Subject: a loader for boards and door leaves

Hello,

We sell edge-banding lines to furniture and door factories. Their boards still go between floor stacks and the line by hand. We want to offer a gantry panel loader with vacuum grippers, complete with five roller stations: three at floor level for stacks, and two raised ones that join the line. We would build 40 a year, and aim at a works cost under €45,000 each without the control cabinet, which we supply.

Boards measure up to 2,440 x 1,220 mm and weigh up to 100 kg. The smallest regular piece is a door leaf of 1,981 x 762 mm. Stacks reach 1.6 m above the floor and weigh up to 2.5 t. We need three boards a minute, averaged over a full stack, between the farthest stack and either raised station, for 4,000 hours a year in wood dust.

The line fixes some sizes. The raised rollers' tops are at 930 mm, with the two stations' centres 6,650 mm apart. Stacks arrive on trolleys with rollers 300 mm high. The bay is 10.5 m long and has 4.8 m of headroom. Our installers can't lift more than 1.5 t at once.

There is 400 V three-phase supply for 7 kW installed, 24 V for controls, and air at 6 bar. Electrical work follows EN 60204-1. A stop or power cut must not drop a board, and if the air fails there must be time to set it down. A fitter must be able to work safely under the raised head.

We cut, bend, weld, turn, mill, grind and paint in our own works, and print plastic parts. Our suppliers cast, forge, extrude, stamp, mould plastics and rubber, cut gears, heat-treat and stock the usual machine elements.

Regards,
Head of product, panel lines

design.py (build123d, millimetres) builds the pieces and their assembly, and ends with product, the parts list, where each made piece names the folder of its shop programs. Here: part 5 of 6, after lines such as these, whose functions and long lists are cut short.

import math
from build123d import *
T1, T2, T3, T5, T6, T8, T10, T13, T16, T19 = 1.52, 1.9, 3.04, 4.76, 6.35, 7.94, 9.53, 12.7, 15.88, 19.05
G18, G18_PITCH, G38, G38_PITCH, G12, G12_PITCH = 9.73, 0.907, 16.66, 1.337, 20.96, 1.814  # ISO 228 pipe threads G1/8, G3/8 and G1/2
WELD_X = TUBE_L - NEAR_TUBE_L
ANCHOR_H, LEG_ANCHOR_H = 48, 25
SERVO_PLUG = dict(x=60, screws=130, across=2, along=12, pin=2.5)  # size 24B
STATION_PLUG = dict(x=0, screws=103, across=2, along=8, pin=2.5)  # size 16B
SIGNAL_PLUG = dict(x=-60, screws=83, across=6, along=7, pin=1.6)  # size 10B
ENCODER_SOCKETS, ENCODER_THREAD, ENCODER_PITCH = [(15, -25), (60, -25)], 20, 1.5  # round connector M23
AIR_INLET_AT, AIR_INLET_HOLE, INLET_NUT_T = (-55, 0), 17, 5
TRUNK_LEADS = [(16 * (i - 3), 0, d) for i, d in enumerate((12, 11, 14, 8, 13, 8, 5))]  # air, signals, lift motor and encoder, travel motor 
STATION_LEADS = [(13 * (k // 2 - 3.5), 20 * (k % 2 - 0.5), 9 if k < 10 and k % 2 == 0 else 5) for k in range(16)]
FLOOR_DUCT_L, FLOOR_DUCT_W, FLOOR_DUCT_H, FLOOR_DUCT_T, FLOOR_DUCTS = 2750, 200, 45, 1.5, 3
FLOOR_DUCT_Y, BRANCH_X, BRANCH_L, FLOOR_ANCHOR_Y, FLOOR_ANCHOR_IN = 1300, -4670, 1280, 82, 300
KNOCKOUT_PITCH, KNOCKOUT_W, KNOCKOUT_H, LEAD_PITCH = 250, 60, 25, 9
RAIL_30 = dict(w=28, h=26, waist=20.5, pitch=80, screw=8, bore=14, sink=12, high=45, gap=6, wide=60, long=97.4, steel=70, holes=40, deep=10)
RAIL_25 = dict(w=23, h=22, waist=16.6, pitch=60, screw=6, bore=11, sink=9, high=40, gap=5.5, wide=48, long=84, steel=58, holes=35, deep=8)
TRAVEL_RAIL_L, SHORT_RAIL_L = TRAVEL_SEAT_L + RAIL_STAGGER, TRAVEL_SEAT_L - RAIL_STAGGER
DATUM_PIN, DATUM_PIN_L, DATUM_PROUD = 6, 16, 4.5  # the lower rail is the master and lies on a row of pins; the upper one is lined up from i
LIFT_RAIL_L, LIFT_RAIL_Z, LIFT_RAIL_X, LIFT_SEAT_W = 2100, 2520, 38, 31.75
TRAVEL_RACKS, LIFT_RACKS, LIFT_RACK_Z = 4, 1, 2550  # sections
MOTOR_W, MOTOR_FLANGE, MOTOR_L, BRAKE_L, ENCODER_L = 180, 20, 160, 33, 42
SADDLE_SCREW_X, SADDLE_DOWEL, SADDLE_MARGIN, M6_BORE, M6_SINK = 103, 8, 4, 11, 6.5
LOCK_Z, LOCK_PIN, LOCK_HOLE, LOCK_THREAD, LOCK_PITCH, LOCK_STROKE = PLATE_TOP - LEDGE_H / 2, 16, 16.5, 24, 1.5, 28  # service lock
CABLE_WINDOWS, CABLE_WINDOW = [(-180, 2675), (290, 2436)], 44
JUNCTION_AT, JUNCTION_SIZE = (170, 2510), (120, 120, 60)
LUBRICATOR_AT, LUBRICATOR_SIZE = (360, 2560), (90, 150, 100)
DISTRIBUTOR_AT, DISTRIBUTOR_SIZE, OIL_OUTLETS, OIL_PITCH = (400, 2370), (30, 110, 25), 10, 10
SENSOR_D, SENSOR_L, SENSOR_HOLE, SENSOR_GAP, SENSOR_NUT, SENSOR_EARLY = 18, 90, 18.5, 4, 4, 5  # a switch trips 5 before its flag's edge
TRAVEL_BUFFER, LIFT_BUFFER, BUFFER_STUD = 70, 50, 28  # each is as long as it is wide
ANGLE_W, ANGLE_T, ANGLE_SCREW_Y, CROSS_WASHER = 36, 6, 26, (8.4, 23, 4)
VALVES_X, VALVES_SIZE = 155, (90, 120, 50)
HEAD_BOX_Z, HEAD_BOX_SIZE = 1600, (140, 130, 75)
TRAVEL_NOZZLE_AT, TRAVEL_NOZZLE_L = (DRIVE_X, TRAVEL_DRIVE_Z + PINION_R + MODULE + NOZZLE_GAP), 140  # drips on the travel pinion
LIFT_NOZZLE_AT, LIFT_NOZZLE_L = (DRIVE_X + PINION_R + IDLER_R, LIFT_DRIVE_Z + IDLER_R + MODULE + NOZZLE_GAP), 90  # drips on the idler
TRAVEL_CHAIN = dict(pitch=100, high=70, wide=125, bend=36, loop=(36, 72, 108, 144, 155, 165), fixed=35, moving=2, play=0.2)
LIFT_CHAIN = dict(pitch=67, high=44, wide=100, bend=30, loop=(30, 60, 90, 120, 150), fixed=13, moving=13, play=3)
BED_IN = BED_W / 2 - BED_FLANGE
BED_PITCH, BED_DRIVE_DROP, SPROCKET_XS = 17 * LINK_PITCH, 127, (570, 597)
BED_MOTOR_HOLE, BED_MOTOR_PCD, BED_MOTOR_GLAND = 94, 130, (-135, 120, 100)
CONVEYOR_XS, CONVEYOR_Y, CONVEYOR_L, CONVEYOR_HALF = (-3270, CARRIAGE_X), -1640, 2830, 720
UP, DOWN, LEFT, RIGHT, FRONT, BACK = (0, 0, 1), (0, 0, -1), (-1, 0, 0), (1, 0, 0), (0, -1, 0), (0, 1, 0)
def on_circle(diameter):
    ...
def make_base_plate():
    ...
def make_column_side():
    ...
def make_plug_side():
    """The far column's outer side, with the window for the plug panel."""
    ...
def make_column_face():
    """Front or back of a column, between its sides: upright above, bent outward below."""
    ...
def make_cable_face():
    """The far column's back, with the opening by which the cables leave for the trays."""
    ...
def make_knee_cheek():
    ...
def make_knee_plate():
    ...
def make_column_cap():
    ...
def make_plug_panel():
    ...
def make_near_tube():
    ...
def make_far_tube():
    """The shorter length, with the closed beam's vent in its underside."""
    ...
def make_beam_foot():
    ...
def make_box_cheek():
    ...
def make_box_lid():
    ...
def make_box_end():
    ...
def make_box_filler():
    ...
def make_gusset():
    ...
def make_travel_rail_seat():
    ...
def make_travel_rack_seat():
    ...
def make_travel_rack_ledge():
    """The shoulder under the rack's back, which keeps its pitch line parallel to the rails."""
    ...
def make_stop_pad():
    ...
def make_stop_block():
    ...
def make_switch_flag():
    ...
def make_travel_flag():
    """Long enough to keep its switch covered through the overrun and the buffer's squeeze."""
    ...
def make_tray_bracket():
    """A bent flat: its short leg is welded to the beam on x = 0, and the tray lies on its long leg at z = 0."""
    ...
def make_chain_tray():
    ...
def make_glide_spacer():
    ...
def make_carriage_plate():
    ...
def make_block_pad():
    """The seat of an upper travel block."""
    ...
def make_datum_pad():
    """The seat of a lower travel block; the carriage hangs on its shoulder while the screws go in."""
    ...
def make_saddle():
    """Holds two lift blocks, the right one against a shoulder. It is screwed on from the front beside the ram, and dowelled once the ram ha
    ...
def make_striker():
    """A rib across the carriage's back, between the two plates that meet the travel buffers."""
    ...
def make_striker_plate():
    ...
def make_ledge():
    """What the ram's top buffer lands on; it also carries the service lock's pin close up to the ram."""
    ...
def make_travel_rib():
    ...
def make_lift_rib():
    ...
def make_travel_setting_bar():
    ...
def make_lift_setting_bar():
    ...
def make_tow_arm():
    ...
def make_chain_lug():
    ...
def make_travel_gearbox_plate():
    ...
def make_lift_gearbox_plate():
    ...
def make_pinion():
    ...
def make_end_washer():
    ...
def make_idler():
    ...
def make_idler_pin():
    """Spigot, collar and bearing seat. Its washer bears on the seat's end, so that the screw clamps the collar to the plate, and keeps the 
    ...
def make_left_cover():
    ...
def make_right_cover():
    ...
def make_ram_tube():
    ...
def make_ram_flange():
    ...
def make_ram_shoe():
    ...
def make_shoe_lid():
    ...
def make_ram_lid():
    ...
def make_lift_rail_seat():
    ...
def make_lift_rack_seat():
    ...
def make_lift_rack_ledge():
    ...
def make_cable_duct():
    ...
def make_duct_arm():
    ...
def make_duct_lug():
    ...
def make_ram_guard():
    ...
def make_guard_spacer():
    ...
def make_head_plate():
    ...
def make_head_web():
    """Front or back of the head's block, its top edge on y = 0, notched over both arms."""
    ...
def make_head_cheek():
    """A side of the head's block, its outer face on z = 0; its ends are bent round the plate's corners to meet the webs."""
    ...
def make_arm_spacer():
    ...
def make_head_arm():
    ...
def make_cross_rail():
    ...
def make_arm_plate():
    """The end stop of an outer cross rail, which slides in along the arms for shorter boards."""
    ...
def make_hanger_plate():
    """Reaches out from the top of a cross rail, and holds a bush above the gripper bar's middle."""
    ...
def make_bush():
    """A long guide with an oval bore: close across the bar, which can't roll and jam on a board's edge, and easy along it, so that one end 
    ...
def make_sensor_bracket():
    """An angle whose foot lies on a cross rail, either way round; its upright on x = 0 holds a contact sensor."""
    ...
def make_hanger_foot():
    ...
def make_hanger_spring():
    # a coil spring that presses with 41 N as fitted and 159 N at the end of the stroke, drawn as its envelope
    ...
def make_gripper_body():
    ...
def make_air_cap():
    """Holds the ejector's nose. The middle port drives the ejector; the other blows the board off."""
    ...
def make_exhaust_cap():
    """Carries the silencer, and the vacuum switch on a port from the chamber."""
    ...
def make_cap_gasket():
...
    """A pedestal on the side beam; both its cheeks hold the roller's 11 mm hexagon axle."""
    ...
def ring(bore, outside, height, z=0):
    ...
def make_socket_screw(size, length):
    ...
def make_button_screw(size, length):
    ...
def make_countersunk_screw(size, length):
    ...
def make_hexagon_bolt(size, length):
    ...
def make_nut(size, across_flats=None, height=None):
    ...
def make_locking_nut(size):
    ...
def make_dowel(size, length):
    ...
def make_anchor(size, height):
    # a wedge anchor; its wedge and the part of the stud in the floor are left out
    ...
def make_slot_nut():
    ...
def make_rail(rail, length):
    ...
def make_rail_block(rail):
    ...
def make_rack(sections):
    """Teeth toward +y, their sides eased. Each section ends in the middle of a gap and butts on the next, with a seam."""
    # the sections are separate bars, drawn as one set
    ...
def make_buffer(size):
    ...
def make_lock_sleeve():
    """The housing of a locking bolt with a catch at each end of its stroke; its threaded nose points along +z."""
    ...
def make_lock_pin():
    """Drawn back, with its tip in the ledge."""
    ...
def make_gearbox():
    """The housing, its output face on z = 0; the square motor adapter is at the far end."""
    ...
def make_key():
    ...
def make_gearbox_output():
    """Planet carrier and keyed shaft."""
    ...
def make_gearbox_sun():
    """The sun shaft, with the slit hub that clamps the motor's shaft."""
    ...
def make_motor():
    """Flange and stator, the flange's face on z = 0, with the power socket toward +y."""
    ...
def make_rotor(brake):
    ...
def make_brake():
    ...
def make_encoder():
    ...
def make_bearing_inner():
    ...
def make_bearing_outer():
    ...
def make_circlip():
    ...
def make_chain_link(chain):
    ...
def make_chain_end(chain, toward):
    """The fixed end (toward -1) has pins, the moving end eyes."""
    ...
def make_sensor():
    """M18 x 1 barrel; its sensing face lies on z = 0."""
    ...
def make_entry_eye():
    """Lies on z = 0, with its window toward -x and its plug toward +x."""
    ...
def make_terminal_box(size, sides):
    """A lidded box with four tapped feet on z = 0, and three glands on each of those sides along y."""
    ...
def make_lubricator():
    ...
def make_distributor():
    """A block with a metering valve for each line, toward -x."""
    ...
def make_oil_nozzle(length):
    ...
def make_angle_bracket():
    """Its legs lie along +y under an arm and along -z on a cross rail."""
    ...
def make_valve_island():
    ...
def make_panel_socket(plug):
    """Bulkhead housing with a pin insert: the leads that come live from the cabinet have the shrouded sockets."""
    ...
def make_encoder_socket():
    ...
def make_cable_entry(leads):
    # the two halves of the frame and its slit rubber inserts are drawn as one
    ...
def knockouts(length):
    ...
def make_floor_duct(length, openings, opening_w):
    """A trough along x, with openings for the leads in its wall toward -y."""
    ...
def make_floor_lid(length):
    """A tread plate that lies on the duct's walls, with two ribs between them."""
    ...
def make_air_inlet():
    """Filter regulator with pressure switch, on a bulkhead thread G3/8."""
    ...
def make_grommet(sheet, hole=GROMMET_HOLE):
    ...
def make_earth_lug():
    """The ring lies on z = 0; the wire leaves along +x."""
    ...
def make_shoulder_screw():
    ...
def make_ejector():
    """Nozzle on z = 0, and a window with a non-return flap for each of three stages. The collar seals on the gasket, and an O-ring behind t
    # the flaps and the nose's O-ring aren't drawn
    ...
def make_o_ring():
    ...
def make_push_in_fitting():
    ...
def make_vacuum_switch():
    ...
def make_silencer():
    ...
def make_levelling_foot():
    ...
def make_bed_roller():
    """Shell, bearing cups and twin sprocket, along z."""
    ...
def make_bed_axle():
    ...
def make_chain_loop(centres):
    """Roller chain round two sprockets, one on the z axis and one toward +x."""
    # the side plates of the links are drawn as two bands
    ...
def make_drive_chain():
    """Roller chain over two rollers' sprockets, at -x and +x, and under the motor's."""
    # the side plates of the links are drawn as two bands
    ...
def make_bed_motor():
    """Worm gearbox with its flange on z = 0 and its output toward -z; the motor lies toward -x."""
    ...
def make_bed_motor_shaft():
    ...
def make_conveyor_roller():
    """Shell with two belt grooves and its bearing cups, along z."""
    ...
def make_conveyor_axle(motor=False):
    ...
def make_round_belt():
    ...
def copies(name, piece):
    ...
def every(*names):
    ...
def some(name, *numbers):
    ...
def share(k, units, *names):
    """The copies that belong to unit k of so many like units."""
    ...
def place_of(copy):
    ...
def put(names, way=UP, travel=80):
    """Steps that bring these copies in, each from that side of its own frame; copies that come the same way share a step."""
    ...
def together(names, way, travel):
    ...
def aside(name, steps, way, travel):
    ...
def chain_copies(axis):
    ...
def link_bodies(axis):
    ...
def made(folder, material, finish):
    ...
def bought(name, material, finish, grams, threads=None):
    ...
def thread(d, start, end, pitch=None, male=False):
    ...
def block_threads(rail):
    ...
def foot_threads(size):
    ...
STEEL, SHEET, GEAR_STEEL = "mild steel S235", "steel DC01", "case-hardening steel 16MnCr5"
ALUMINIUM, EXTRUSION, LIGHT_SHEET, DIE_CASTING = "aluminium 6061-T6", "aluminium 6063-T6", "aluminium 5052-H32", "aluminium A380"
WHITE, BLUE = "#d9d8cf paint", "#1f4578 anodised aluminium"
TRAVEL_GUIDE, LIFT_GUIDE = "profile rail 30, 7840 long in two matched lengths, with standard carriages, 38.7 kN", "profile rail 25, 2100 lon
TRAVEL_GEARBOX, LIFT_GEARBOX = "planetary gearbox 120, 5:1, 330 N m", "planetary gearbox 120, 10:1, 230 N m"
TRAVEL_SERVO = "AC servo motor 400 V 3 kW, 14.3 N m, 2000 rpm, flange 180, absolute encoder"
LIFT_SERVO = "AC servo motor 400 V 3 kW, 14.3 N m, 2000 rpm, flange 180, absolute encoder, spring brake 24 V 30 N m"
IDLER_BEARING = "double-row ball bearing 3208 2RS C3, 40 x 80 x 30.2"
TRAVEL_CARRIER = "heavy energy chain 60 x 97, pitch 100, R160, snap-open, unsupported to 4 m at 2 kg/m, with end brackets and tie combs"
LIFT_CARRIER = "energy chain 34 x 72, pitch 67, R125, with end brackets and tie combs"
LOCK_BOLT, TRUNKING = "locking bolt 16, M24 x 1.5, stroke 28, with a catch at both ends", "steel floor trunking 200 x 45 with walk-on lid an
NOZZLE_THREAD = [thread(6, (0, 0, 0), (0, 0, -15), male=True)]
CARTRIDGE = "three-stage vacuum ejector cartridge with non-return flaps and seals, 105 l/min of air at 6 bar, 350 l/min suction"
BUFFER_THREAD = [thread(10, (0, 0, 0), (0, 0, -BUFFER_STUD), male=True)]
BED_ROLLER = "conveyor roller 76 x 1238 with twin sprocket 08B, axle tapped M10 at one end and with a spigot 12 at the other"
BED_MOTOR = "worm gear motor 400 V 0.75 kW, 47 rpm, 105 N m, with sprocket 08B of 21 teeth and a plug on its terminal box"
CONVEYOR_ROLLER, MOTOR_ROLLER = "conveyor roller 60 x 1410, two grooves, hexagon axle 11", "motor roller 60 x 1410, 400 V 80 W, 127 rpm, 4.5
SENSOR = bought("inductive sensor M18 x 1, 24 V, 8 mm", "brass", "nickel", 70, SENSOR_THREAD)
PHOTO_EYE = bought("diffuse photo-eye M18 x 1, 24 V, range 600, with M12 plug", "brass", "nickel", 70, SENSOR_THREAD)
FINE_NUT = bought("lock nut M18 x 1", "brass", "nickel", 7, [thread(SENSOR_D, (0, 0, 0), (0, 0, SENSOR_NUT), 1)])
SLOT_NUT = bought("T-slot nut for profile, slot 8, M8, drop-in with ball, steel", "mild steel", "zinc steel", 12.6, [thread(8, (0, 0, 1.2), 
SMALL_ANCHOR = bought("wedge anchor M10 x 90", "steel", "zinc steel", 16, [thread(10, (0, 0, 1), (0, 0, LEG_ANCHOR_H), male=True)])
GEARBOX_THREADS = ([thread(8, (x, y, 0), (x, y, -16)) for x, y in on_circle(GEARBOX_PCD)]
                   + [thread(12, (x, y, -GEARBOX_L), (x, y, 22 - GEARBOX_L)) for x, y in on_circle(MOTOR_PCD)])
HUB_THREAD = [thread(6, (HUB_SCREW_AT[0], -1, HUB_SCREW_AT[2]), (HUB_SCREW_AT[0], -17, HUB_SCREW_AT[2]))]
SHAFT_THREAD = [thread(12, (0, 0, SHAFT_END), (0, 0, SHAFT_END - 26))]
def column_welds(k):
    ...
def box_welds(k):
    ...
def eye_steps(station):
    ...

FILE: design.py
def conveyor_steps(k):
    mine = lambda *names: share(k, 2, *names)
    rollers = zip(mine("Conveyor axle", "Motor roller axle"), mine("Conveyor roller", "Motor roller"))
    beam = lambda i: (put(share(2 * k + i, 4, "Conveyor side"))
                      + together([nut for nut in mine("Leg nut", "Rod nut") if (place_of(nut).position.X > CONVEYOR_XS[k]) == i], FRONT, CONVEYOR_L))
    return (put(mine("Leg plate")) + put(mine("Conveyor leg")) + put(mine("Leg lid")) + put(mine("Conveyor tie"), LEFT, 700) + put(mine("Leg cheek"), DOWN) + eye_steps(k + 3)
            + [step for i, side in enumerate((LEFT, RIGHT)) for step in aside(f"side beam {2 * k + i + 1}", beam(i), side, 80)] + put(mine("Leg screw"))
            + aside(f"cross rod {k + 1}", put(mine("Cross rod")) + put(mine("Rod tab"), DOWN), UP, 100) + put(mine("Rod screw"))
            + put(mine("End frame"), DOWN) + put(mine("Side cap")) + put(mine("Side cap screw")) + put(share(k, 4, "Roller bracket"), UP, 40)
            + [step for pair in rollers for step in together(list(pair), RIGHT, 100)]
            + [{"put": mine("Round belt"), "in_place": "wound"}]  # each is stretched over the free ends of two rollers
            + put(share(k + 2, 4, "Roller bracket"), RIGHT, 80) + put(share(k, 4, "Bracket screw") + share(k + 2, 4, "Bracket screw"), UP, 200))


def threaded(names):
    # the cheeks of each link spring over the pins of the last
    return [{"put": [name], "in_place": "opened"} for name in names]


if __name__ == "__main__":
    assembly = Compound(children=[
        *copies("Base plate", make_base_plate()),  # Base plate
        *copies("Column side", make_column_side()),  # Column side
        *copies("Plug side", make_plug_side()),  # Plug side
        *copies("Column face", make_column_face()),  # Column face
        *copies("Cable face", make_cable_face()),  # Cable face
        *copies("Knee cheek", make_knee_cheek()),  # Knee cheek
        *copies("Knee plate", make_knee_plate()),  # Knee plate
        *copies("Column cap", make_column_cap()),  # Column cap
        *copies("Anchor", make_anchor(20, ANCHOR_H)),  # Anchor
        *copies("Anchor washer", ring(21, 37, 3)),  # Anchor washer
        *copies("Anchor nut", make_nut(20)),  # Anchor nut
        *copies("Jack screw", make_hexagon_bolt(16, 35)),  # Jack screw
        *copies("Plug panel", make_plug_panel()),  # Plug panel
        *copies("Panel screw", make_button_screw(6, 12)),  # Panel screw
        *copies("Panel socket", make_panel_socket(SERVO_PLUG)),  # Panel socket
        *copies("Station socket", make_panel_socket(STATION_PLUG)),  # Station socket
        *copies("Signal socket", make_panel_socket(SIGNAL_PLUG)),  # Signal socket
        *copies("Encoder socket", make_encoder_socket()),  # Encoder socket
        *copies("Socket screw", make_socket_screw(4, 8)),  # Socket screw
        *copies("Air inlet", make_air_inlet()),  # Air inlet
        *copies("Inlet nut", make_nut(G38, 22, INLET_NUT_T)),  # Inlet nut
        *copies("Station entry", make_cable_entry(STATION_LEADS)),  # Station entry
        *copies("Trunk entry", make_cable_entry(TRUNK_LEADS)),  # Trunk entry
        *copies("Entry screw", make_socket_screw(5, 25)),  # Entry screw

        *copies("Near tube", make_near_tube()),  # Near tube
        *copies("Far tube", make_far_tube()),  # Far tube
        *copies("Beam foot", make_beam_foot()),  # Beam foot
        *copies("Box cheek", make_box_cheek()),  # Box cheek
        *copies("Box end", make_box_end()),  # Box end
        *copies("Box filler", make_box_filler()),  # Box filler
        *copies("Box lid", make_box_lid()),  # Box lid
        *copies("Gusset", make_gusset()),  # Gusset
        *copies("Flange washer", ring(17, 30, 3)),  # Flange washer
        *copies("Flange bolt", make_hexagon_bolt(16, 35)),  # Flange bolt
        *copies("Flange dowel", make_dowel(12, 30)),  # Flange dowel
        *copies("Travel rail seat", make_travel_rail_seat()),  # Travel rail seat
        *copies("Datum pin", make_dowel(DATUM_PIN, DATUM_PIN_L)),  # Datum pin
        *copies("Travel rail", make_rail(RAIL_30, TRAVEL_RAIL_L)),  # Travel rail
        *copies("Short travel rail", make_rail(RAIL_30, SHORT_RAIL_L)),  # Short travel rail
        *copies("Travel rail screw", make_socket_screw(8, 25)),  # Travel rail screw
        *copies("Travel rack seat", make_travel_rack_seat()),  # Travel rack seat
        *copies("Travel rack ledge", make_travel_rack_ledge()),  # Travel rack ledge
        *copies("Travel rack", make_rack(TRAVEL_RACKS)),  # Travel rack
        *copies("Travel rack screw", make_socket_screw(6, 25)),  # Travel rack screw
        *copies("Travel rack dowel", make_dowel(6, 36)),  # Travel rack dowel
        *copies("Tray bracket", make_tray_bracket()),  # Tray bracket
        *copies("Chain tray", make_chain_tray()),  # Chain tray
        *copies("Tray screw", make_button_screw(6, 8)),  # Tray screw
        *copies("Glide spacer", make_glide_spacer()),  # Glide spacer
        *copies("Glide screw", make_socket_screw(6, 80)),  # Glide screw
        *copies("Stop pad", make_stop_pad()),  # Stop pad
        *copies("Stop block", make_stop_block()),  # Stop block
        *copies("Stop screw", make_socket_screw(12, 65)),  # Stop screw
        *copies("Buffer", make_buffer(TRAVEL_BUFFER)),  # Buffer
        *copies("Lift buffer", make_buffer(LIFT_BUFFER)),  # Lift buffer
        *copies("Travel flag", make_travel_flag()),  # Travel flag
        *copies("Switch flag", make_switch_flag()),  # Switch flag

        *copies("Travel block", make_rail_block(RAIL_30)),  # Travel block
        *copies("Travel block screw", make_socket_screw(8, 50)),  # Travel block screw
        *copies("Carriage plate", make_carriage_plate()),  # Carriage plate
        *copies("Datum pad", make_datum_pad()),  # Datum pad
        *copies("Block pad", make_block_pad()),  # Block pad
        *copies("Striker", make_striker()),  # Striker
        *copies("Striker plate", make_striker_plate()),  # Striker plate
        *copies("Ledge", make_ledge()),  # Ledge
        *copies("Lock sleeve", make_lock_sleeve()),  # Lock sleeve
        *copies("Lock pin", make_lock_pin()),  # Lock pin
        *copies("Tow arm", make_tow_arm()),  # Tow arm
        *copies("Chain lug", make_chain_lug()),  # Chain lug
        *copies("Travel rib", make_travel_rib()),  # Travel rib
        *copies("Lift rib", make_lift_rib()),  # Lift rib
        *copies("Travel setting bar", make_travel_setting_bar()),  # Travel setting bar
        *copies("Lift setting bar", make_lift_setting_bar()),  # Lift setting bar
        *copies("Window grommet", make_grommet(T16, CABLE_WINDOW)),  # Window grommet
        *copies("Lift block", make_rail_block(RAIL_25)),  # Lift block
        *copies("Lift block screw", make_socket_screw(6, 12)),  # Lift block screw
        *copies("Saddle", make_saddle()),  # Saddle
        *copies("Saddle screw", make_socket_screw(10, 30)),  # Saddle screw
        *copies("Saddle dowel", make_dowel(SADDLE_DOWEL, 30)),  # Saddle dowel
        *copies("Junction box", make_terminal_box(JUNCTION_SIZE, (-1, 1))),  # Junction box
        *copies("Lubricator", make_lubricator()),  # Lubricator
        *copies("Oil distributor", make_distributor()),  # Oil distributor
        *copies("Travel oil nozzle", make_oil_nozzle(TRAVEL_NOZZLE_L)),  # Travel oil nozzle
        *copies("Lift oil nozzle", make_oil_nozzle(LIFT_NOZZLE_L)),  # Lift oil nozzle
        *copies("Box screw", make_socket_screw(5, 25)),  # Box screw
        *copies("Limit switch", make_sensor()),  # Limit switch
        *copies("Switch nut", make_nut(SENSOR_D, 24, SENSOR_NUT)),  # Switch nut
        *copies("Left cover", make_left_cover()),  # Left cover
        *copies("Right cover", make_right_cover()),  # Right cover
        *copies("Cover screw", make_button_screw(5, 12)),  # Cover screw
        *copies("Cover grommet", make_grommet(T1)),  # Cover grommet

        *copies("Travel gearbox plate", make_travel_gearbox_plate()),  # Travel gearbox plate
        *copies("Lift gearbox plate", make_lift_gearbox_plate()),  # Lift gearbox plate
        *copies("Travel gearbox", make_gearbox()),  # Travel gearbox
        *copies("Travel gearbox output", make_gearbox_output()),  # Travel gearbox output
        *copies("Travel gearbox sun", make_gearbox_sun()),  # Travel gearbox sun
        *copies("Lift gearbox", make_gearbox()),  # Lift gearbox
        *copies("Lift gearbox output", make_gearbox_output()),  # Lift gearbox output
        *copies("Lift gearbox sun", make_gearbox_sun()),  # Lift gearbox sun
        *copies("Hub screw", make_socket_screw(6, 20)),  # Hub screw
        *copies("Travel motor", make_motor()),  # Travel motor
        *copies("Travel rotor", make_rotor(0)),  # Travel rotor
        *copies("Travel encoder", make_encoder()),  # Travel encoder
        *copies("Lift motor", make_motor()),  # Lift motor
        *copies("Lift rotor", make_rotor(BRAKE_L)),  # Lift rotor
        *copies("Lift brake", make_brake()),  # Lift brake
        *copies("Lift encoder", make_encoder()),  # Lift encoder
        *copies("Motor screw", make_socket_screw(12, 40)),  # Motor screw
        *copies("Gearbox screw", make_socket_screw(8, 20)),  # Gearbox screw
        *copies("Plate washer", ring(13, 24, 2.5)),  # Plate washer
        *copies("Plate screw", make_socket_screw(12, 35)),  # Plate screw
        *copies("Setting screw", make_hexagon_bolt(10, 50)),  # Setting screw
        *copies("Setting nut", make_nut(10)),  # Setting nut
        *copies("Key", make_key()),  # Key
        *copies("Pinion", make_pinion()),  # Pinion
        *copies("End washer", make_end_washer()),  # End washer
        *copies("Pinion screw", make_socket_screw(12, 35)),  # Pinion screw
        *copies("Idler pin", make_idler_pin()),  # Idler pin
        *copies("Idler", make_idler()),  # Idler
        *copies("Bearing inner ring", make_bearing_inner()),  # Bearing inner ring
        *copies("Bearing outer ring", make_bearing_outer()),  # Bearing outer ring
        *copies("Circlip", make_circlip()),  # Circlip
        *copies("Idler screw", make_socket_screw(12, 90)),  # Idler screw
        *copies("Idler nut", make_locking_nut(12)),  # Idler nut

        *copies("Ram tube", make_ram_tube()),  # Ram tube
        *copies("Ram flange", make_ram_flange()),  # Ram flange
        *copies("Ram shoe", make_ram_shoe()),  # Ram shoe
        *copies("Shoe lid", make_shoe_lid()),  # Shoe lid
        *copies("Ram lid", make_ram_lid()),  # Ram lid
        *copies("Lift rail seat", make_lift_rail_seat()),  # Lift rail seat
        *copies("Lift rack seat", make_lift_rack_seat()),  # Lift rack seat
        *copies("Lift rack ledge", make_lift_rack_ledge()),  # Lift rack ledge
        *copies("Duct arm", make_duct_arm()),  # Duct arm
        *copies("Cable duct", make_cable_duct()),  # Cable duct
        *copies("Duct lug", make_duct_lug()),  # Duct lug
        *copies("Lift rail", make_rail(RAIL_25, LIFT_RAIL_L)),  # Lift rail
        *copies("Lift rail screw", make_socket_screw(6, 20)),  # Lift rail screw
        *copies("Lift rack", make_rack(LIFT_RACKS)),  # Lift rack
        *copies("Lift rack screw", make_socket_screw(6, 25)),  # Lift rack screw
        *copies("Lift rack dowel", make_dowel(6, 36)),  # Lift rack dowel
        *copies("Ram guard", make_ram_guard()),  # Ram guard
        *copies("Guard spacer", make_guard_spacer()),  # Guard spacer
        *copies("Guard screw", make_button_screw(5, 45)),  # Guard screw
        *copies("Head box", make_terminal_box(HEAD_BOX_SIZE, (-1,))),  # Head box
        *copies("Head box screw", make_button_screw(5, 12)),  # Head box screw

        *copies("Travel chain fixed end", make_chain_end(TRAVEL_CHAIN, -1)),  # Travel chain fixed end
        *copies("Travel chain link", make_chain_link(TRAVEL_CHAIN)),  # Travel chain link
        *copies("Travel chain moving end", make_chain_end(TRAVEL_CHAIN, 1)),  # Travel chain moving end
        *copies("Travel chain screw", make_socket_screw(6, 80)),  # Travel chain screw
        *copies("Travel chain nut", make_locking_nut(6)),  # Travel chain nut
        *copies("Lift chain fixed end", make_chain_end(LIFT_CHAIN, -1)),  # Lift chain fixed end
        *copies("Lift chain link", make_chain_link(LIFT_CHAIN)),  # Lift chain link
        *copies("Lift chain moving end", make_chain_end(LIFT_CHAIN, 1)),  # Lift chain moving end
        *copies("Lift chain screw", make_socket_screw(6, 55)),  # Lift chain screw

        *copies("Head plate", make_head_plate()),  # Head plate
        *copies("Head web", make_head_web()),  # Head web
        *copies("Head cheek", make_head_cheek()),  # Head cheek
        *copies("Ram washer", ring(13, 24, 2.5)),  # Ram washer
        *copies("Ram bolt", make_socket_screw(12, 35)),  # Ram bolt
        *copies("Valve island", make_valve_island()),  # Valve island
        *copies("Valve screw", make_socket_screw(5, 25)),  # Valve screw
        *copies("Head arm", make_head_arm()),  # Head arm
        *copies("Arm spacer", make_arm_spacer()),  # Arm spacer
        *copies("Arm screw", make_socket_screw(8, 65)),  # Arm screw
        *copies("Cross rail", make_cross_rail()),  # Cross rail
        *copies("Cross screw", make_socket_screw(8, 55)),  # Cross screw
        *copies("Cross washer", ring(*CROSS_WASHER)),  # Cross washer
        *copies("Angle bracket", make_angle_bracket()),  # Angle bracket
        *copies("Angle screw", make_socket_screw(8, 16)),  # Angle screw
        *copies("Stack eye", make_sensor()),  # Stack eye
        *copies("Stack eye nut", make_nut(SENSOR_D, 24, SENSOR_NUT)),  # Stack eye nut
        *copies("Arm plate", make_arm_plate()),  # Arm plate
        *copies("Arm plate screw", make_socket_screw(8, 16)),  # Arm plate screw
        *copies("Hanger plate", make_hanger_plate()),  # Hanger plate
        *copies("Hanger screw", make_socket_screw(8, 25)),  # Hanger screw
        *copies("Sensor bracket", make_sensor_bracket()),  # Sensor bracket
        *copies("Sensor screw", make_socket_screw(8, 12)),  # Sensor screw
        *copies("Frame nut", make_slot_nut()),  # Frame nut
        *copies("Bush", make_bush()),  # Bush
        *copies("Hanger spring", make_hanger_spring()),  # Hanger spring
        *copies("Contact sensor", make_sensor()),  # Contact sensor
        *copies("Contact nut", make_nut(SENSOR_D, 24, SENSOR_NUT)),  # Contact nut

        *copies("Gripper body", make_gripper_body()),  # Gripper body
        *copies("Hanger foot", make_hanger_foot()),  # Hanger foot
        *copies("Foot screw", make_socket_screw(8, 20)),  # Foot screw
        *copies("Foot nut", make_slot_nut()),  # Foot nut
        *copies("Shoulder screw", make_shoulder_screw()),  # Shoulder screw
        *copies("Air cap", make_air_cap()),  # Air cap
        *copies("Exhaust cap", make_exhaust_cap()),  # Exhaust cap
        *copies("Cap gasket", make_cap_gasket()),  # Cap gasket
        *copies("Air cap screw", make_socket_screw(5, 50)),  # Air cap screw
        *copies("Exhaust cap screw", make_socket_screw(5, 40)),  # Exhaust cap screw
        *copies("Ejector", make_ejector()),  # Ejector
        *copies("Ejector seal", make_o_ring()),  # Ejector seal
        *copies("Air fitting", make_push_in_fitting()),  # Air fitting
        *copies("Vacuum switch", make_vacuum_switch()),  # Vacuum switch
        *copies("Silencer", make_silencer()),  # Silencer
        *copies("Sole gasket", make_sole_gasket()),  # Sole gasket
        *copies("Valve plate", make_valve_plate()),  # Valve plate
        *copies("Sole screw", make_countersunk_screw(4, 10)),  # Sole screw
        *copies("Foam pad", make_foam_pad()),  # Foam pad

        *copies("Bed side", make_bed_side()),  # Bed side
        *copies("Bed drive side", make_bed_drive_side()),  # Bed drive side
        *copies("Bed post", make_bed_post()),  # Bed post
        *copies("Bed tie", make_bed_tie()),  # Bed tie
        *copies("Foot pad", make_foot_pad()),  # Foot pad
        *copies("Levelling foot", make_levelling_foot()),  # Levelling foot
        *copies("Levelling nut", make_nut(16)),  # Levelling nut
        *copies("Bed axle", make_bed_axle()),  # Bed axle
        *copies("Bed roller", make_bed_roller()),  # Bed roller
        *copies("Axle screw", make_socket_screw(10, 25)),  # Axle screw
        *copies("Roller chain", make_chain_loop(BED_PITCH)),  # Roller chain
        *copies("Drive chain", make_drive_chain()),  # Drive chain
        *copies("Bed motor", make_bed_motor()),  # Bed motor
        *copies("Bed motor shaft", make_bed_motor_shaft()),  # Bed motor shaft
        *copies("Bed motor screw", make_socket_screw(8, 20)),  # Bed motor screw
        *copies("Motor plate", make_motor_plate()),  # Motor plate
        *copies("Take-up washer", ring(8.4, 16, 1.6)),  # Take-up washer
        *copies("Take-up screw", make_socket_screw(8, 16)),  # Take-up screw
        *copies("Chain pan", make_chain_pan()),  # Chain pan
        *copies("Guard end", make_guard_end()),  # Guard end
        *copies("Chain guard", make_chain_guard()),  # Chain guard
        *copies("Chain guard screw", make_button_screw(5, 8)),  # Chain guard screw
        *copies("Entry eye", make_entry_eye()),  # Entry eye
        *copies("Entry eye screw", make_socket_screw(5, 40)),  # Entry eye screw

        *copies("Leg plate", make_leg_plate()),  # Leg plate
        *copies("Conveyor leg", make_conveyor_leg()),  # Conveyor leg
        *copies("Conveyor tie", make_conveyor_tie()),  # Conveyor tie
        *copies("Leg anchor", make_anchor(10, LEG_ANCHOR_H)),  # Leg anchor
        *copies("Leg anchor nut", make_nut(10)),  # Leg anchor nut
        *copies("Leg lid", make_leg_lid()),  # Leg lid
        *copies("Leg cheek", make_leg_cheek()),  # Leg cheek
        *copies("Leg screw", make_socket_screw(8, 16)),  # Leg screw
        *copies("Leg nut", make_slot_nut()),  # Leg nut
        *copies("Cross rod", make_cross_rod()),  # Cross rod
        *copies("Rod tab", make_rod_tab()),  # Rod tab
        *copies("Rod screw", make_socket_screw(8, 16)),  # Rod screw
        *copies("Rod nut", make_slot_nut()),  # Rod nut
        *copies("End frame", make_end_frame()),  # End frame
        *copies("Conveyor side", make_conveyor_side()),  # Conveyor side
        *copies("Side cap", make_side_cap()),  # Side cap
        *copies("Side cap screw", make_button_screw(5, 20)),  # Side cap screw
        *copies("Roller bracket", make_roller_bracket()),  # Roller bracket
        *copies("Bracket screw", make_socket_screw(6, 16)),  # Bracket screw
        *copies("Conveyor axle", make_conveyor_axle()),  # Conveyor axle
        *copies("Conveyor roller", make_conveyor_roller()),  # Conveyor roller
        *copies("Motor roller axle", make_conveyor_axle(motor=True)),  # Motor roller axle
        *copies("Motor roller", make_conveyor_roller()),  # Motor roller
        *copies("Round belt", make_round_belt()),  # Round belt

        *copies("Eye tab", make_eye_tab()),  # Eye tab
        *copies("Photo eye", make_sensor()),  # Photo eye
        *copies("Eye nut", make_nut(SENSOR_D, 24, SENSOR_NUT)),  # Eye nut

        *copies("Floor duct", make_floor_duct(FLOOR_DUCT_L, knockouts(FLOOR_DUCT_L), KNOCKOUT_W)),  # Floor duct
        *copies("Floor duct lid", make_floor_lid(FLOOR_DUCT_L)),  # Floor duct lid
        *copies("Branch duct", make_floor_duct(BRANCH_L, [(BRANCH_L - FLOOR_DUCT_W) / 2], FLOOR_DUCT_W - 40)),  # Branch duct
        *copies("Branch duct lid", make_floor_lid(BRANCH_L)),  # Branch duct lid
        *copies("Duct anchor", make_anchor(10, LEG_ANCHOR_H)),  # Duct anchor
        *copies("Duct anchor nut", make_nut(10)),  # Duct anchor nut

        *copies("Earth lug", make_earth_lug()),  # Earth lug
        *copies("Earth screw", make_socket_screw(6, 8)),  # Earth screw
    ])

    product = {
        "name": "Two-column gantry panel loader with foam vacuum grippers",
        "yearly": 40,
        "pieces": {
            # Columns
            "Base plate": made("base_plate", STEEL, WHITE),
            "Column side": made("column_side", STEEL, WHITE),
            "Plug side": made("plug_side", STEEL, WHITE),
            "Column face": made("column_face", STEEL, WHITE),
            "Cable face": made("cable_face", STEEL, WHITE),
            "Knee cheek": made("knee_cheek", STEEL, WHITE),
            "Knee plate": made("knee_plate", STEEL, WHITE),
            "Column cap": made("column_cap", STEEL, WHITE),
            "Anchor": bought("wedge anchor M20 x 170", "steel", "zinc steel", 120, [thread(20, (0, 0, 5), (0, 0, ANCHOR_H), male=True)]),
            "Anchor washer": {"bought": "ISO7089 M20"},
            "Anchor nut": {"bought": "ISO4032 M20"},
            "Jack screw": {"bought": "ISO4017 M16x35"},
            "Plug panel": made("plug_panel", STEEL, WHITE),
            "Panel screw": {"bought": "ISO7380 M6x12"},
            "Panel socket": bought("heavy-duty connector, size 24B, bulkhead housing with pin insert, 24 poles and earth, 500 V 16 A", "aluminium", "grey paint", 330),
            "Station socket": bought("heavy-duty connector, size 16B, bulkhead housing with pin insert, 16 poles and earth, 500 V 16 A", "aluminium", "grey paint", 260),
            "Signal socket": bought("heavy-duty connector, size 10B, bulkhead housing with pin insert, 42 poles and earth, 250 V 10 A", "aluminium", "grey paint", 210),
            "Encoder socket": bought("screened round connector M23, 12 pins, keyed, panel thread M20 x 1.5", "brass", "nickel", 55, [thread(ENCODER_THREAD, (0, 0, 0), (0, 0, -12), ENCODER_PITCH, male=True)]),
            "Socket screw": {"bought": "ISO4762 M4x8"},

            "Air inlet": bought("bulkhead filter regulator G3/8 with pressure switch, 10 bar", "aluminium", "dark grey paint", 520, [thread(G38, (0, 0, 0), (0, 0, -20), G38_PITCH, male=True)]),
            "Inlet nut": bought("lock nut G3/8", "brass", "nickel", 9, [thread(G38, (0, 0, 0), (0, 0, INLET_NUT_T), G38_PITCH)]),
            "Station entry": bought("split cable entry frame for a 112 x 48 opening, with strain relief inserts for 16 leads, IP54", "PA6", "black plastic", 190),
            "Trunk entry": bought("split cable entry frame for a 112 x 48 opening, with strain relief inserts for 7 leads, IP54", "PA6", "black plastic", 190),
            "Entry screw": {"bought": "ISO4762 M5x25"},
            # Beam
            "Near tube": made("near_tube", STEEL, WHITE),
            "Far tube": made("far_tube", STEEL, WHITE),
            "Beam foot": made("beam_foot", STEEL, WHITE),
            "Box cheek": made("box_cheek", STEEL, WHITE),
            "Box end": made("box_end", STEEL, WHITE),
            "Box filler": made("box_filler", STEEL, WHITE),
            "Box lid": made("box_lid", STEEL, WHITE),
            "Gusset": made("gusset", STEEL, WHITE),
            "Flange washer": {"bought": "ISO7089 M16"},
            "Flange bolt": {"bought": "ISO4017 M16x35", "finish": "blackened steel"},
            "Flange dowel": {"bought": "ISO2338 12x30"},
            "Travel rail seat": made("travel_rail_seat", STEEL, WHITE),
            "Datum pin": {"bought": "ISO2338 6x16"},
            "Travel rail": bought(TRAVEL_GUIDE, "bearing steel", "dark grey steel", 17860),
            "Short travel rail": bought(TRAVEL_GUIDE, "bearing steel", "dark grey steel", 17140),
            "Travel rail screw": {"bought": "ISO4762 M8x25"},
            "Travel rack seat": made("travel_rack_seat", STEEL, WHITE),
            "Travel rack ledge": made("travel_rack_ledge", STEEL, WHITE),
            "Travel rack": bought("rack, module 2, 24 x 24, hardened and ground: set of four matched sections of 316 teeth", "steel", "dark grey steel", 31600),
            "Travel rack screw": {"bought": "ISO4762 M6x25"},
            "Travel rack dowel": {"bought": "ISO2338 6x36"},
            "Tray bracket": made("tray_bracket", STEEL, WHITE),
            "Chain tray": made("chain_tray", SHEET, WHITE),
            "Tray screw": {"bought": "ISO7380 M6x8"},
            "Glide spacer": made("glide_spacer", ALUMINIUM, "aluminium"),
            "Glide screw": {"bought": "ISO4762 M6x80"},
            "Stop pad": made("stop_pad", STEEL, WHITE),
            "Stop block": made("stop_block", STEEL, "blackened steel"),
            "Stop screw": {"bought": "ISO4762 M12x65"},
            "Buffer": bought("cellular polyurethane buffer 70 x 70 with stud M10, 600 J", "rubber", "#d98a1f rubber", 230, BUFFER_THREAD),
            "Lift buffer": bought("cellular polyurethane buffer 50 x 50 with stud M10, 220 J", "rubber", "#d98a1f rubber", 105, BUFFER_THREAD),
            "Travel flag": made("travel_flag", STEEL, WHITE),
            "Switch flag": made("switch_flag", STEEL, WHITE),
            # Carriage
            "Travel block": bought(TRAVEL_GUIDE, "bearing steel", "ground steel", 880, block_threads(RAIL_30)),
            "Travel block screw": {"bought": "ISO4762 M8x50"},
            "Carriage plate": made("carriage_plate", STEEL, WHITE),
            "Datum pad": made("datum_pad", STEEL, WHITE),
            "Block pad": made("block_pad", STEEL, WHITE),
            "Striker": made("striker", STEEL, WHITE),
            "Striker plate": made("striker_plate", STEEL, WHITE),
            "Ledge": made("ledge", STEEL, WHITE),
            "Lock sleeve": bought(LOCK_BOLT, "steel", "blackened steel", 250, [thread(LOCK_THREAD, (0, 0, 0), (0, 0, 15), LOCK_PITCH, male=True)]),
            "Lock pin": bought(LOCK_BOLT, "steel", "ground steel", 280),
            "Tow arm": made("tow_arm", STEEL, WHITE),
            "Chain lug": made("chain_lug", STEEL, WHITE),
            "Travel rib": made("travel_rib", STEEL, WHITE),
            "Lift rib": made("lift_rib", STEEL, WHITE),
            "Travel setting bar": made("travel_setting_bar", STEEL, WHITE),
            "Lift setting bar": made("lift_setting_bar", STEEL, WHITE),
            "Window grommet": bought("rubber grommet for a 44 hole, 16 mm wall", "rubber", "black rubber", 16),
            "Lift block": bought(LIFT_GUIDE, "bearing steel", "ground steel", 510, block_threads(RAIL_25)),
            "Lift block screw": {"bought": "ISO4762 M6x12"},
            "Saddle": made("saddle", STEEL, "blackened steel"),
            "Saddle screw": {"bought": "ISO4762 M10x30"},
            "Saddle dowel": {"bought": "ISO2338 8x30"},
            "Junction box": bought("junction box 120 x 120 x 60 with terminals and glands, 24 V", "ABS", "light grey plastic", 420, foot_threads(JUNCTION_SIZE)),
            "Lubricator": bought("automatic lubricator 24 V 10 W, 0.4 l", "PA6", "dark grey plastic", 1100, foot_threads(LUBRICATOR_SIZE)),
            "Oil distributor": bought("oil distributor with ten metering valves, for 4 mm tube", "aluminium", "aluminium", 260, foot_threads(DISTRIBUTOR_SIZE)),
            "Travel oil nozzle": bought("oil drip nozzle M6, 140 long, for 4 mm tube", "brass", "brass", 20, NOZZLE_THREAD),
            "Lift oil nozzle": bought("oil drip nozzle M6, 90 long, for 4 mm tube", "brass", "brass", 16, NOZZLE_THREAD),
            "Box screw": {"bought": "ISO4762 M5x25"},
            "Limit switch": SENSOR,
            "Switch nut": FINE_NUT,
            "Left cover": made("left_cover", SHEET, WHITE),
            "Right cover": made("right_cover", SHEET, WHITE),
            "Cover screw": {"bought": "ISO7380 M5x12"},
            "Cover grommet": bought("rubber grommet for a 50 hole, 1.5 mm panel", "rubber", "black rubber", 10),
            # Drives
            "Travel gearbox plate": made("travel_gearbox_plate", STEEL, "blackened steel"),
            "Lift gearbox plate": made("lift_gearbox_plate", STEEL, "blackened steel"),
            "Travel gearbox": bought(TRAVEL_GEARBOX, "steel", "dark grey paint", 6200, GEARBOX_THREADS),
            "Travel gearbox output": bought(TRAVEL_GEARBOX, "steel", "ground steel", 1700, SHAFT_THREAD),
            "Travel gearbox sun": bought(TRAVEL_GEARBOX, "steel", "steel", 900, HUB_THREAD),
            "Lift gearbox": bought(LIFT_GEARBOX, "steel", "black paint", 6200, GEARBOX_THREADS),
            "Lift gearbox output": bought(LIFT_GEARBOX, "steel", "ground steel", 1700, SHAFT_THREAD),
            "Lift gearbox sun": bought(LIFT_GEARBOX, "steel", "steel", 900, HUB_THREAD),
            "Hub screw": {"bought": "ISO4762 M6x20"},
            "Travel motor": bought(TRAVEL_SERVO, "steel", "black paint", 11500),
            "Travel rotor": bought(TRAVEL_SERVO, "steel", "steel", 6200),
            "Travel encoder": bought(TRAVEL_SERVO, "aluminium", "black paint", 800),
            "Lift motor": bought(LIFT_SERVO, "steel", "black paint", 11500),
            "Lift rotor": bought(LIFT_SERVO, "steel", "steel", 6400),
            "Lift brake": bought(LIFT_SERVO, "steel", "black paint", 3800),
            "Lift encoder": bought(LIFT_SERVO, "aluminium", "black paint", 800),
            "Motor screw": {"bought": "ISO4762 M12x40"},
            "Gearbox screw": {"bought": "ISO4762 M8x20"},
            "Plate washer": {"bought": "ISO7089 M12"},
            "Plate screw": {"bought": "ISO4762 M12x35"},
            "Setting screw": {"bought": "ISO4017 M10x50"},
            "Setting nut": {"bought": "ISO4032 M10"},
            "Key": bought("gearbox shaft key 10 x 8 x 32, DIN 6885 form A", "steel", "steel", 19),
            "Pinion": made("pinion", GEAR_STEEL, "steel"),
            "End washer": made("end_washer", "steel C45", "blackened steel"),
            "Pinion screw": {"bought": "ISO4762 M12x35"},
            "Idler pin": made("idler_pin", "alloy steel 42CrMo4", "steel"),
            "Idler": made("idler", GEAR_STEEL, "steel"),
            "Bearing inner ring": bought(IDLER_BEARING, "bearing steel", "ground steel", 280),
            "Bearing outer ring": bought(IDLER_BEARING, "bearing steel", "ground steel", 300),
            "Circlip": bought("bore circlip DIN 472 80 x 2.5, groove 83.5 x 2.65", "spring steel", "blackened steel", 24) | {"flexible": True},
            "Idler screw": {"bought": "ISO4762 M12x90"},
            "Idler nut": {"bought": "ISO7040 M12"},
            # Ram
            "Ram tube": made("ram_tube", STEEL, WHITE),
            "Ram flange": made("ram_flange", STEEL, WHITE),
            "Ram shoe": made("ram_shoe", STEEL, WHITE),
            "Shoe lid": made("shoe_lid", STEEL, WHITE),
            "Ram lid": made("ram_lid", STEEL, WHITE),
            "Lift rail seat": made("lift_rail_seat", STEEL, WHITE),
            "Lift rack seat": made("lift_rack_seat", STEEL, WHITE),
            "Lift rack ledge": made("lift_rack_ledge", STEEL, WHITE),
            "Duct arm": made("duct_arm", STEEL, WHITE),
            "Cable duct": made("cable_duct", STEEL, WHITE),
            "Duct lug": made("duct_lug", STEEL, WHITE),
            "Lift rail": bought(LIFT_GUIDE, "bearing steel", "dark grey steel", 6740),
            "Lift rail screw": {"bought": "ISO4762 M6x20"},
            "Lift rack": bought("rack, module 2, 24 x 24, hardened and ground, 316 teeth", "steel", "dark grey steel", 7900),
            "Lift rack screw": {"bought": "ISO4762 M6x25"},
            "Lift rack dowel": {"bought": "ISO2338 6x36"},
            "Ram guard": made("ram_guard", SHEET, WHITE),
            "Guard spacer": made("guard_spacer", ALUMINIUM, "aluminium"),
            "Guard screw": {"bought": "ISO7380 M5x45"},
            "Head box": bought("junction box 140 x 130 x 75 with terminals and glands, 24 V", "ABS", "#d8cfc4 plastic", 560, foot_threads(HEAD_BOX_SIZE)),
            "Head box screw": {"bought": "ISO7380 M5x12"},
            # Energy chains
            "Travel chain fixed end": bought(TRAVEL_CARRIER, "PA6-GF30", "black plastic", 260),
            "Travel chain link": bought(TRAVEL_CARRIER, "PA6-GF30", "black plastic", 275),
            "Travel chain moving end": bought(TRAVEL_CARRIER, "PA6-GF30", "black plastic", 260),
            "Travel chain screw": {"bought": "ISO4762 M6x80"},
            "Travel chain nut": {"bought": "ISO7040 M6"},
            "Lift chain fixed end": bought(LIFT_CARRIER, "PA6-GF30", "black plastic", 120),
            "Lift chain link": bought(LIFT_CARRIER, "PA6-GF30", "black plastic", 95),
            "Lift chain moving end": bought(LIFT_CARRIER, "PA6-GF30", "black plastic", 120),
            "Lift chain screw": {"bought": "ISO4762 M6x55"},
            # Head frame
            "Head plate": made("head_plate", LIGHT_SHEET, WHITE),
            "Head web": made("head_web", LIGHT_SHEET, WHITE),
            "Head cheek": made("head_cheek", LIGHT_SHEET, WHITE),
            "Ram washer": {"bought": "ISO7089 M12"},
            "Ram bolt": {"bought": "ISO4762 M12x35"},
            "Valve island": bought("valve island 24 V 12 W: three suction valves, open at rest, and three blow-off valves, shut at rest", "aluminium", "black plastic", 900, foot_threads(VALVES_SIZE)),
            "Valve screw": {"bought": "ISO4762 M5x25"},
            "Head arm": made("head_arm", EXTRUSION, "aluminium"),
            "Arm spacer": made("arm_spacer", ALUMINIUM, WHITE),
            "Arm screw": {"bought": "ISO4762 M8x65"},
            "Cross rail": made("cross_rail", EXTRUSION, "aluminium"),
            "Cross screw": {"bought": "ISO4762 M8x55"},
            "Cross washer": bought("heavy washer DIN 6340, 8.4 x 23 x 4", "steel", "blackened steel", 11),
            "Angle bracket": bought("angle bracket 40 x 40 for profile, slot 8, die-cast", "aluminium", "aluminium", 55),
            "Angle screw": {"bought": "ISO4762 M8x16"},
            "Stack eye": PHOTO_EYE,
            "Stack eye nut": FINE_NUT,
            "Arm plate": made("arm_plate", ALUMINIUM, WHITE),
            "Arm plate screw": {"bought": "ISO4762 M8x16"},
            "Hanger plate": made("hanger_plate", ALUMINIUM, "aluminium"),
            "Hanger screw": {"bought": "ISO4762 M8x25"},
            "Sensor bracket": made("sensor_bracket", SHEET, "black paint"),
            "Sensor screw": {"bought": "ISO4762 M8x12"},
            "Frame nut": SLOT_NUT,
            "Bush": made("bush", "phosphor bronze", "bronze"),
            "Hanger spring": made("hanger_spring", "spring steel", "#7a5a40 steel"),
            "Contact sensor": SENSOR,
            "Contact nut": FINE_NUT,
            # Gripper bars
            "Gripper body": made("gripper_body", EXTRUSION, "aluminium"),
            "Hanger foot": made("hanger_foot", ALUMINIUM, "aluminium"),
            "Foot screw": {"bought": "ISO4762 M8x20"},
            "Foot nut": SLOT_NUT,
            "Shoulder screw": bought("shoulder screw 16 x 90, M12, ISO 7379, 12.9", "steel", "blackened steel", 195, [thread(12, (0, 0, 0), (0, 0, -18), male=True)]),
            "Air cap": made("air_cap", ALUMINIUM, BLUE),
            "Exhaust cap": made("exhaust_cap", ALUMINIUM, BLUE),
            "Cap gasket": made("cap_gasket", "rubber NBR", "black rubber"),
            "Air cap screw": {"bought": "ISO4762 M5x50"},
            "Exhaust cap screw": {"bought": "ISO4762 M5x40"},
            "Ejector": bought(CARTRIDGE, "PA6", "dark grey plastic", 24),
            "Ejector seal": bought(CARTRIDGE, "rubber NBR", "black rubber", 0.5),
            "Air fitting": bought("push-in pneumatic fitting G1/8, 8 mm tube, straight, 10 bar", "brass", "nickel", 16, [thread(G18, (0, 0, 0), (0, 0, -6), G18_PITCH, male=True)]),
            "Vacuum switch": bought("vacuum switch G1/8, 24 V, 0 to -1 bar", "PA6", "black plastic", 35, [thread(G18, (0, 0, 0), (0, 0, -6), G18_PITCH, male=True)]),
            "Silencer": bought("exhaust silencer G1/2", "PP", "dark grey plastic", 14, [thread(G12, (0, 0, 0), (0, 0, -10), G12_PITCH, male=True)]),
            "Sole gasket": made("sole_gasket", "foam", "black foam"),
            "Valve plate": made("valve_plate", LIGHT_SHEET, "aluminium"),
            "Sole screw": {"bought": "ISO10642 M4x10"},
            "Foam pad": made("foam_pad", "foam", "black foam"),
            # Floor beds
            "Bed side": made("bed_side", STEEL, WHITE),
            "Bed drive side": made("bed_drive_side", STEEL, WHITE),
            "Bed post": made("bed_post", STEEL, WHITE),
            "Bed tie": made("bed_tie", STEEL, WHITE),
            "Foot pad": made("foot_pad", STEEL, WHITE),
            "Levelling foot": bought("all-steel machine foot, fixed stud M16 x 80, base 80, 15 kN", "steel", "blackened steel", 380, [thread(16, (0, 0, 18), (0, 0, 98), male=True)]),
            "Levelling nut": {"bought": "ISO4032 M16"},
            "Bed axle": bought(BED_ROLLER, "steel", "zinc steel", 3030, [thread(10, (0, 0, BED_IN), (0, 0, BED_IN - 25))]),
            "Bed roller": bought(BED_ROLLER, "steel", "zinc steel", 5100),
            "Axle screw": {"bought": "ISO4762 M10x25"},
            "Roller chain": bought("roller chain 08B-1, simplex, 46 pitches", "steel", "dark grey steel", 410),
            "Drive chain": bought("roller chain 08B-1, simplex, 58 pitches", "steel", "dark grey steel", 515),
            "Bed motor": bought(BED_MOTOR, "aluminium", "dark grey paint", 13000, [thread(8, (x, y, 0), (x, y, 16)) for x, y in on_circle(BED_MOTOR_PCD)]),
            "Bed motor shaft": bought(BED_MOTOR, "steel", "steel", 800),
            "Bed motor screw": {"bought": "ISO4762 M8x20"},
            "Motor plate": made("motor_plate", STEEL, WHITE),
            "Take-up washer": {"bought": "ISO7089 M8"},
            "Take-up screw": {"bought": "ISO4762 M8x16"},
            "Chain pan": made("chain_pan", SHEET, WHITE),
            "Guard end": made("guard_end", STEEL, WHITE),
            "Chain guard": made("chain_guard", SHEET, WHITE),
            "Chain guard screw": {"bought": "ISO7380 M5x8"},
            "Entry eye": bought("diffuse photo-eye 50 x 40 x 32, 24 V, range 1000, with M12 plug", "PC", "black plastic", 60),
            "Entry eye screw": {"bought": "ISO4762 M5x40"},
            # Raised conveyors
            "Leg plate": made("leg_plate", STEEL, WHITE),
            "Conveyor leg": made("conveyor_leg", STEEL, WHITE),
            "Conveyor tie": made("conveyor_tie", STEEL, WHITE),
            "Leg anchor": SMALL_ANCHOR,
            "Leg anchor nut": {"bought": "ISO4032 M10"},
            "Leg lid": made("leg_lid", STEEL, WHITE),
            "Leg cheek": made("leg_cheek", STEEL, WHITE),
            "Leg screw": {"bought": "ISO4762 M8x16"},
            "Leg nut": SLOT_NUT,
            "Cross rod": made("cross_rod", STEEL, WHITE),
            "Rod tab": made("rod_tab", STEEL, WHITE),
            "Rod screw": {"bought": "ISO4762 M8x16"},
            "Rod nut": SLOT_NUT,
            "End frame": made("end_frame", STEEL, WHITE),
            "Conveyor side": made("conveyor_side", EXTRUSION, "#a9aaa6 aluminium"),
            "Side cap": made("side_cap", SHEET, "#8fc046 paint"),
            "Side cap screw": {"bought": "ISO7380 M5x20"},
            "Roller bracket": made("roller_bracket", DIE_CASTING, "black paint"),
            "Bracket screw": {"bought": "ISO4762 M6x16"},
            "Conveyor axle": bought(CONVEYOR_ROLLER, "steel", "zinc steel", 1250),
            "Conveyor roller": bought(CONVEYOR_ROLLER, "steel", "#a09d98 plastic", 2550),
            "Motor roller axle": bought(MOTOR_ROLLER, "steel", "zinc steel", 3750),
            "Motor roller": bought(MOTOR_ROLLER, "steel", "#a09d98 plastic", 2550),
            "Round belt": bought("round drive belt 5 mm, endless, 480 long", "TPU", "dark green rubber", 12),
            # Station sensors
            "Eye tab": made("eye_tab", STEEL, WHITE),
            "Photo eye": PHOTO_EYE,
            "Eye nut": FINE_NUT,
            # Floor duct
            "Floor duct": bought(TRUNKING, "steel", "zinc steel", 9100),
            "Floor duct lid": bought(TRUNKING, "steel", "zinc steel", 14200),
            "Branch duct": bought(TRUNKING, "steel", "zinc steel", 4300),
            "Branch duct lid": bought(TRUNKING, "steel", "zinc steel", 6600),
            "Duct anchor": SMALL_ANCHOR,
            "Duct anchor nut": {"bought": "ISO4032 M10"},
            # Earthing
            "Earth lug": bought("bare crimp ring terminal M6, 4-6 mm2", "copper, tinned", "tin", 1.9),
            "Earth screw": {"bought": "ISO4762 M6x8"},
        },
        "bodies": {
            "frame": [],
            "carriage": every("Travel block", "Travel block screw", "Carriage plate", "Striker", "Ledge", "Tow arm", "Chain lug", "Travel rib", "Lift rib", "Travel setting bar",
                              "Lift setting bar", "Window grommet", "Lift block", "Lift block screw", "Junction box", "Lubricator", "Box screw", "Limit switch", "Switch nut", "Left cover",
                              "Right cover", "Cover screw", "Cover grommet", "Travel gearbox plate", "Lift gearbox plate", "Travel gearbox", "Lift gearbox", "Travel motor",
                              "Travel encoder", "Lift motor", "Lift brake", "Lift encoder", "Motor screw", "Gearbox screw", "Plate washer", "Plate screw", "Setting screw",
                              "Setting nut", "Idler pin", "Bearing inner ring", "Idler screw", "Idler nut", "Lift chain fixed end", "Datum pad", "Block pad", "Striker plate", "Lock sleeve",
                              "Saddle", "Saddle screw", "Saddle dowel", "Oil distributor", "Travel oil nozzle", "Lift oil nozzle")
            + some("End washer", 3, 4) + ["Earth lug-1", "Earth screw-1"] + some("Stop block", 4) + some("Stop screw", 7, 8) + some("Lift buffer", 2) + share(1, 2, "Travel chain screw") + share(0, 2, "Lift chain screw"),
            "ram": every("Ram tube", "Ram flange", "Ram lid", "Lift rail seat", "Lift rack seat", "Duct arm", "Cable duct", "Duct lug", "Lift rail", "Lift rail screw", "Lift rack",
                         "Lift rack screw", "Lift rack dowel", "Ram guard", "Guard spacer", "Guard screw", "Head box", "Head box screw", "Head plate",
                         "Ram bolt", "Valve island", "Valve screw", "Head arm", "Arm screw", "Cross rail", "Cross screw", "Arm plate", "Arm plate screw", "Hanger plate", "Sensor bracket",
                         "Sensor screw", "Ram washer", "Hanger screw", "Frame nut", "Bush", "Hanger spring", "Contact sensor", "Contact nut", "Lift rack ledge", "Switch flag",
                         "Cross washer", "Angle bracket", "Angle screw", "Ram shoe", "Shoe lid", "Head web", "Head cheek", "Arm spacer", "Stack eye", "Stack eye nut")
            + some("Stop pad", 3) + some("Stop block", 3) + some("Stop screw", 5, 6) + some("Lift buffer", 1) + share(1, 2, "Lift chain screw"),
            **{f"{axis.lower()} pinion": every(axis + " gearbox output") + share(k, 2, "Key", "Pinion", "Pinion screw") + some("End washer", k + 1) for k, axis in enumerate(("Travel", "Lift"))},
            **{f"{axis.lower()} rotor": every(axis + " rotor", axis + " gearbox sun") + share(k, 2, "Hub screw") for k, axis in enumerate(("Travel", "Lift"))},
            "idler": every("Idler", "Bearing outer ring", "Circlip"),
            "service lock": every("Lock pin"),
            **{f"bar {k + 1}": share(k, 3, "Gripper body", "Hanger foot", "Foot screw", "Foot nut", "Shoulder screw", "Air cap", "Exhaust cap", "Cap gasket", "Air cap screw",
                                     "Exhaust cap screw", "Ejector", "Ejector seal", "Air fitting", "Vacuum switch", "Silencer", "Sole gasket", "Valve plate", "Sole screw", "Foam pad") for k in range(3)},
            **{body: [copy] for axis in ("Travel", "Lift") for body, copy in zip(link_bodies(axis), chain_copies(axis))},
            **{copy.lower(): [copy] for copy in every("Bed motor shaft", "Bed roller", "Motor roller", "Conveyor roller")},
        },
        "joins": [
            # Screws without a locking nut are set with medium thread locker, but for the earth screws; the pinions' screws get 45 N m, and the idler's nut, class 10, gets 110 N m
            # MAG fillet welds, and TIG on the head's aluminium block; the long seats are stitched, and the beam's butt joint is ground to a vee, which isn't drawn
            *[[a, b, "weld"] for a, b in [
                *column_welds(0), *column_welds(1), ("Near tube-1", "Far tube-1"), *box_welds(0), *box_welds(1),
                *[("Far tube-1", b) for b in some("Travel rail seat", 1, 2) + ["Travel rack seat-1", "Stop pad-2", "Travel flag-2"]],
                *[("Near tube-1", b) for b in every("Travel rail seat", "Travel rack seat") + ["Stop pad-1", "Travel flag-1"]],
                *[("Near tube-1" if place_of(b).position.X > WELD_X else "Far tube-1", b) for b in every("Tray bracket")], *zip(every("Travel rack seat"), every("Travel rack ledge")),
                *[("Carriage plate-1", b) for b in every("Datum pad", "Block pad", "Striker", "Striker plate", "Ledge", "Tow arm", "Chain lug", "Travel rib", "Lift rib", "Travel setting bar", "Lift setting bar")],
                *[("Striker-1", b) for b in every("Striker plate")],
                *[("Ram tube-1", b) for b in every("Ram flange", "Ram shoe", "Ram lid", "Lift rail seat", "Lift rack seat", "Lift rack ledge", "Duct arm", "Switch flag") + ["Stop pad-3"]],
                *[("Ram shoe-1", b) for b in every("Ram flange", "Shoe lid")],
                *[("Head plate-1", b) for b in every("Arm spacer", "Head web", "Head cheek")], *[(a, b) for a in every("Head web") for b in every("Head cheek")],
                *[("Cable duct-1", b) for b in every("Duct arm", "Duct lug")],
                *[(side, tie) for k in range(3) for side in share(k, 3, "Bed side", "Bed drive side") for tie in share(k, 3, "Bed tie")],
                *[(f"{side}-{k + 1}", post) for k in range(3) for side, post in zip(("Bed side", "Bed drive side", "Bed drive side", "Bed side"), share(k, 3, "Bed post"))],
                *[(pad, f"{side}-{k + 1}") for k in range(3) for i, side in enumerate(("Bed side", "Bed drive side")) for pad in share(2 * k + i, 6, "Foot pad")],
                *[pair for k in range(3) for pair in zip(share(k, 3, "Foot pad"), share(k, 3, "Bed tie") * 2)],
                *[pair for k in range(3) for ties in (slice(0, 2), slice(1, 3)) for pair in zip(share(k, 3, "Chain pan"), share(k, 3, "Bed tie")[ties])],
                *[pair for k in range(3) for pair in zip(share(k, 3, "Guard end"), share(k, 3, "Bed tie")[::2])],
                *zip(every("Conveyor leg") * 3, every("Leg plate", "Leg lid", "Leg cheek")),
                *[(rod, tab) for k, rod in enumerate(every("Cross rod")) for tab in share(k, 2, "Rod tab")],
                *[(tie, leg) for k, tie in enumerate(every("Conveyor tie")) for leg in share(k, 4, "Conveyor leg")],
                *zip(every("Eye tab"), every("Bed tie")[2::3] + every("Conveyor tie")[1::2])]],
            *[[a, b, "press"] for a, b in [
                *[(dowel, cap) for k, cap in enumerate(every("Column cap")) for dowel in share(k, 2, "Flange dowel")],
                *[(dowel, seat) for k, seat in enumerate(every("Travel rack seat")) for dowel in share(k, 2, "Travel rack dowel")],
                *[(dowel, "Lift rack seat-1") for dowel in every("Lift rack dowel")],
                *[(pin, seat) for k, seat in enumerate(every("Travel rail seat")[::2]) for pin in share(k, 2, "Datum pin")],
                *[(dowel, "Carriage plate-1") for dowel in every("Saddle dowel")],
                ("Bearing outer ring-1", "Idler-1"), ("Bearing inner ring-1", "Idler pin-1"), *zip(every("Bush"), every("Hanger plate"))]],
            ["Cover grommet-1", "Left cover-1", "snap"], *[[grommet, "Carriage plate-1", "snap"] for grommet in every("Window grommet")],
            *[[lid, duct, "rests"] for lid, duct in zip(every("Floor duct lid", "Branch duct lid"), every("Floor duct", "Branch duct"))],
            ["Travel gearbox sun-1", "Travel rotor-1", "clamp"], ["Lift gearbox sun-1", "Lift rotor-1", "clamp"],
            *[[foam, plate, "glue"] for foam, plate in zip(every("Foam pad", "Sole gasket"), every("Valve plate") * 2)],  # self-adhesive, and peelable
        ],
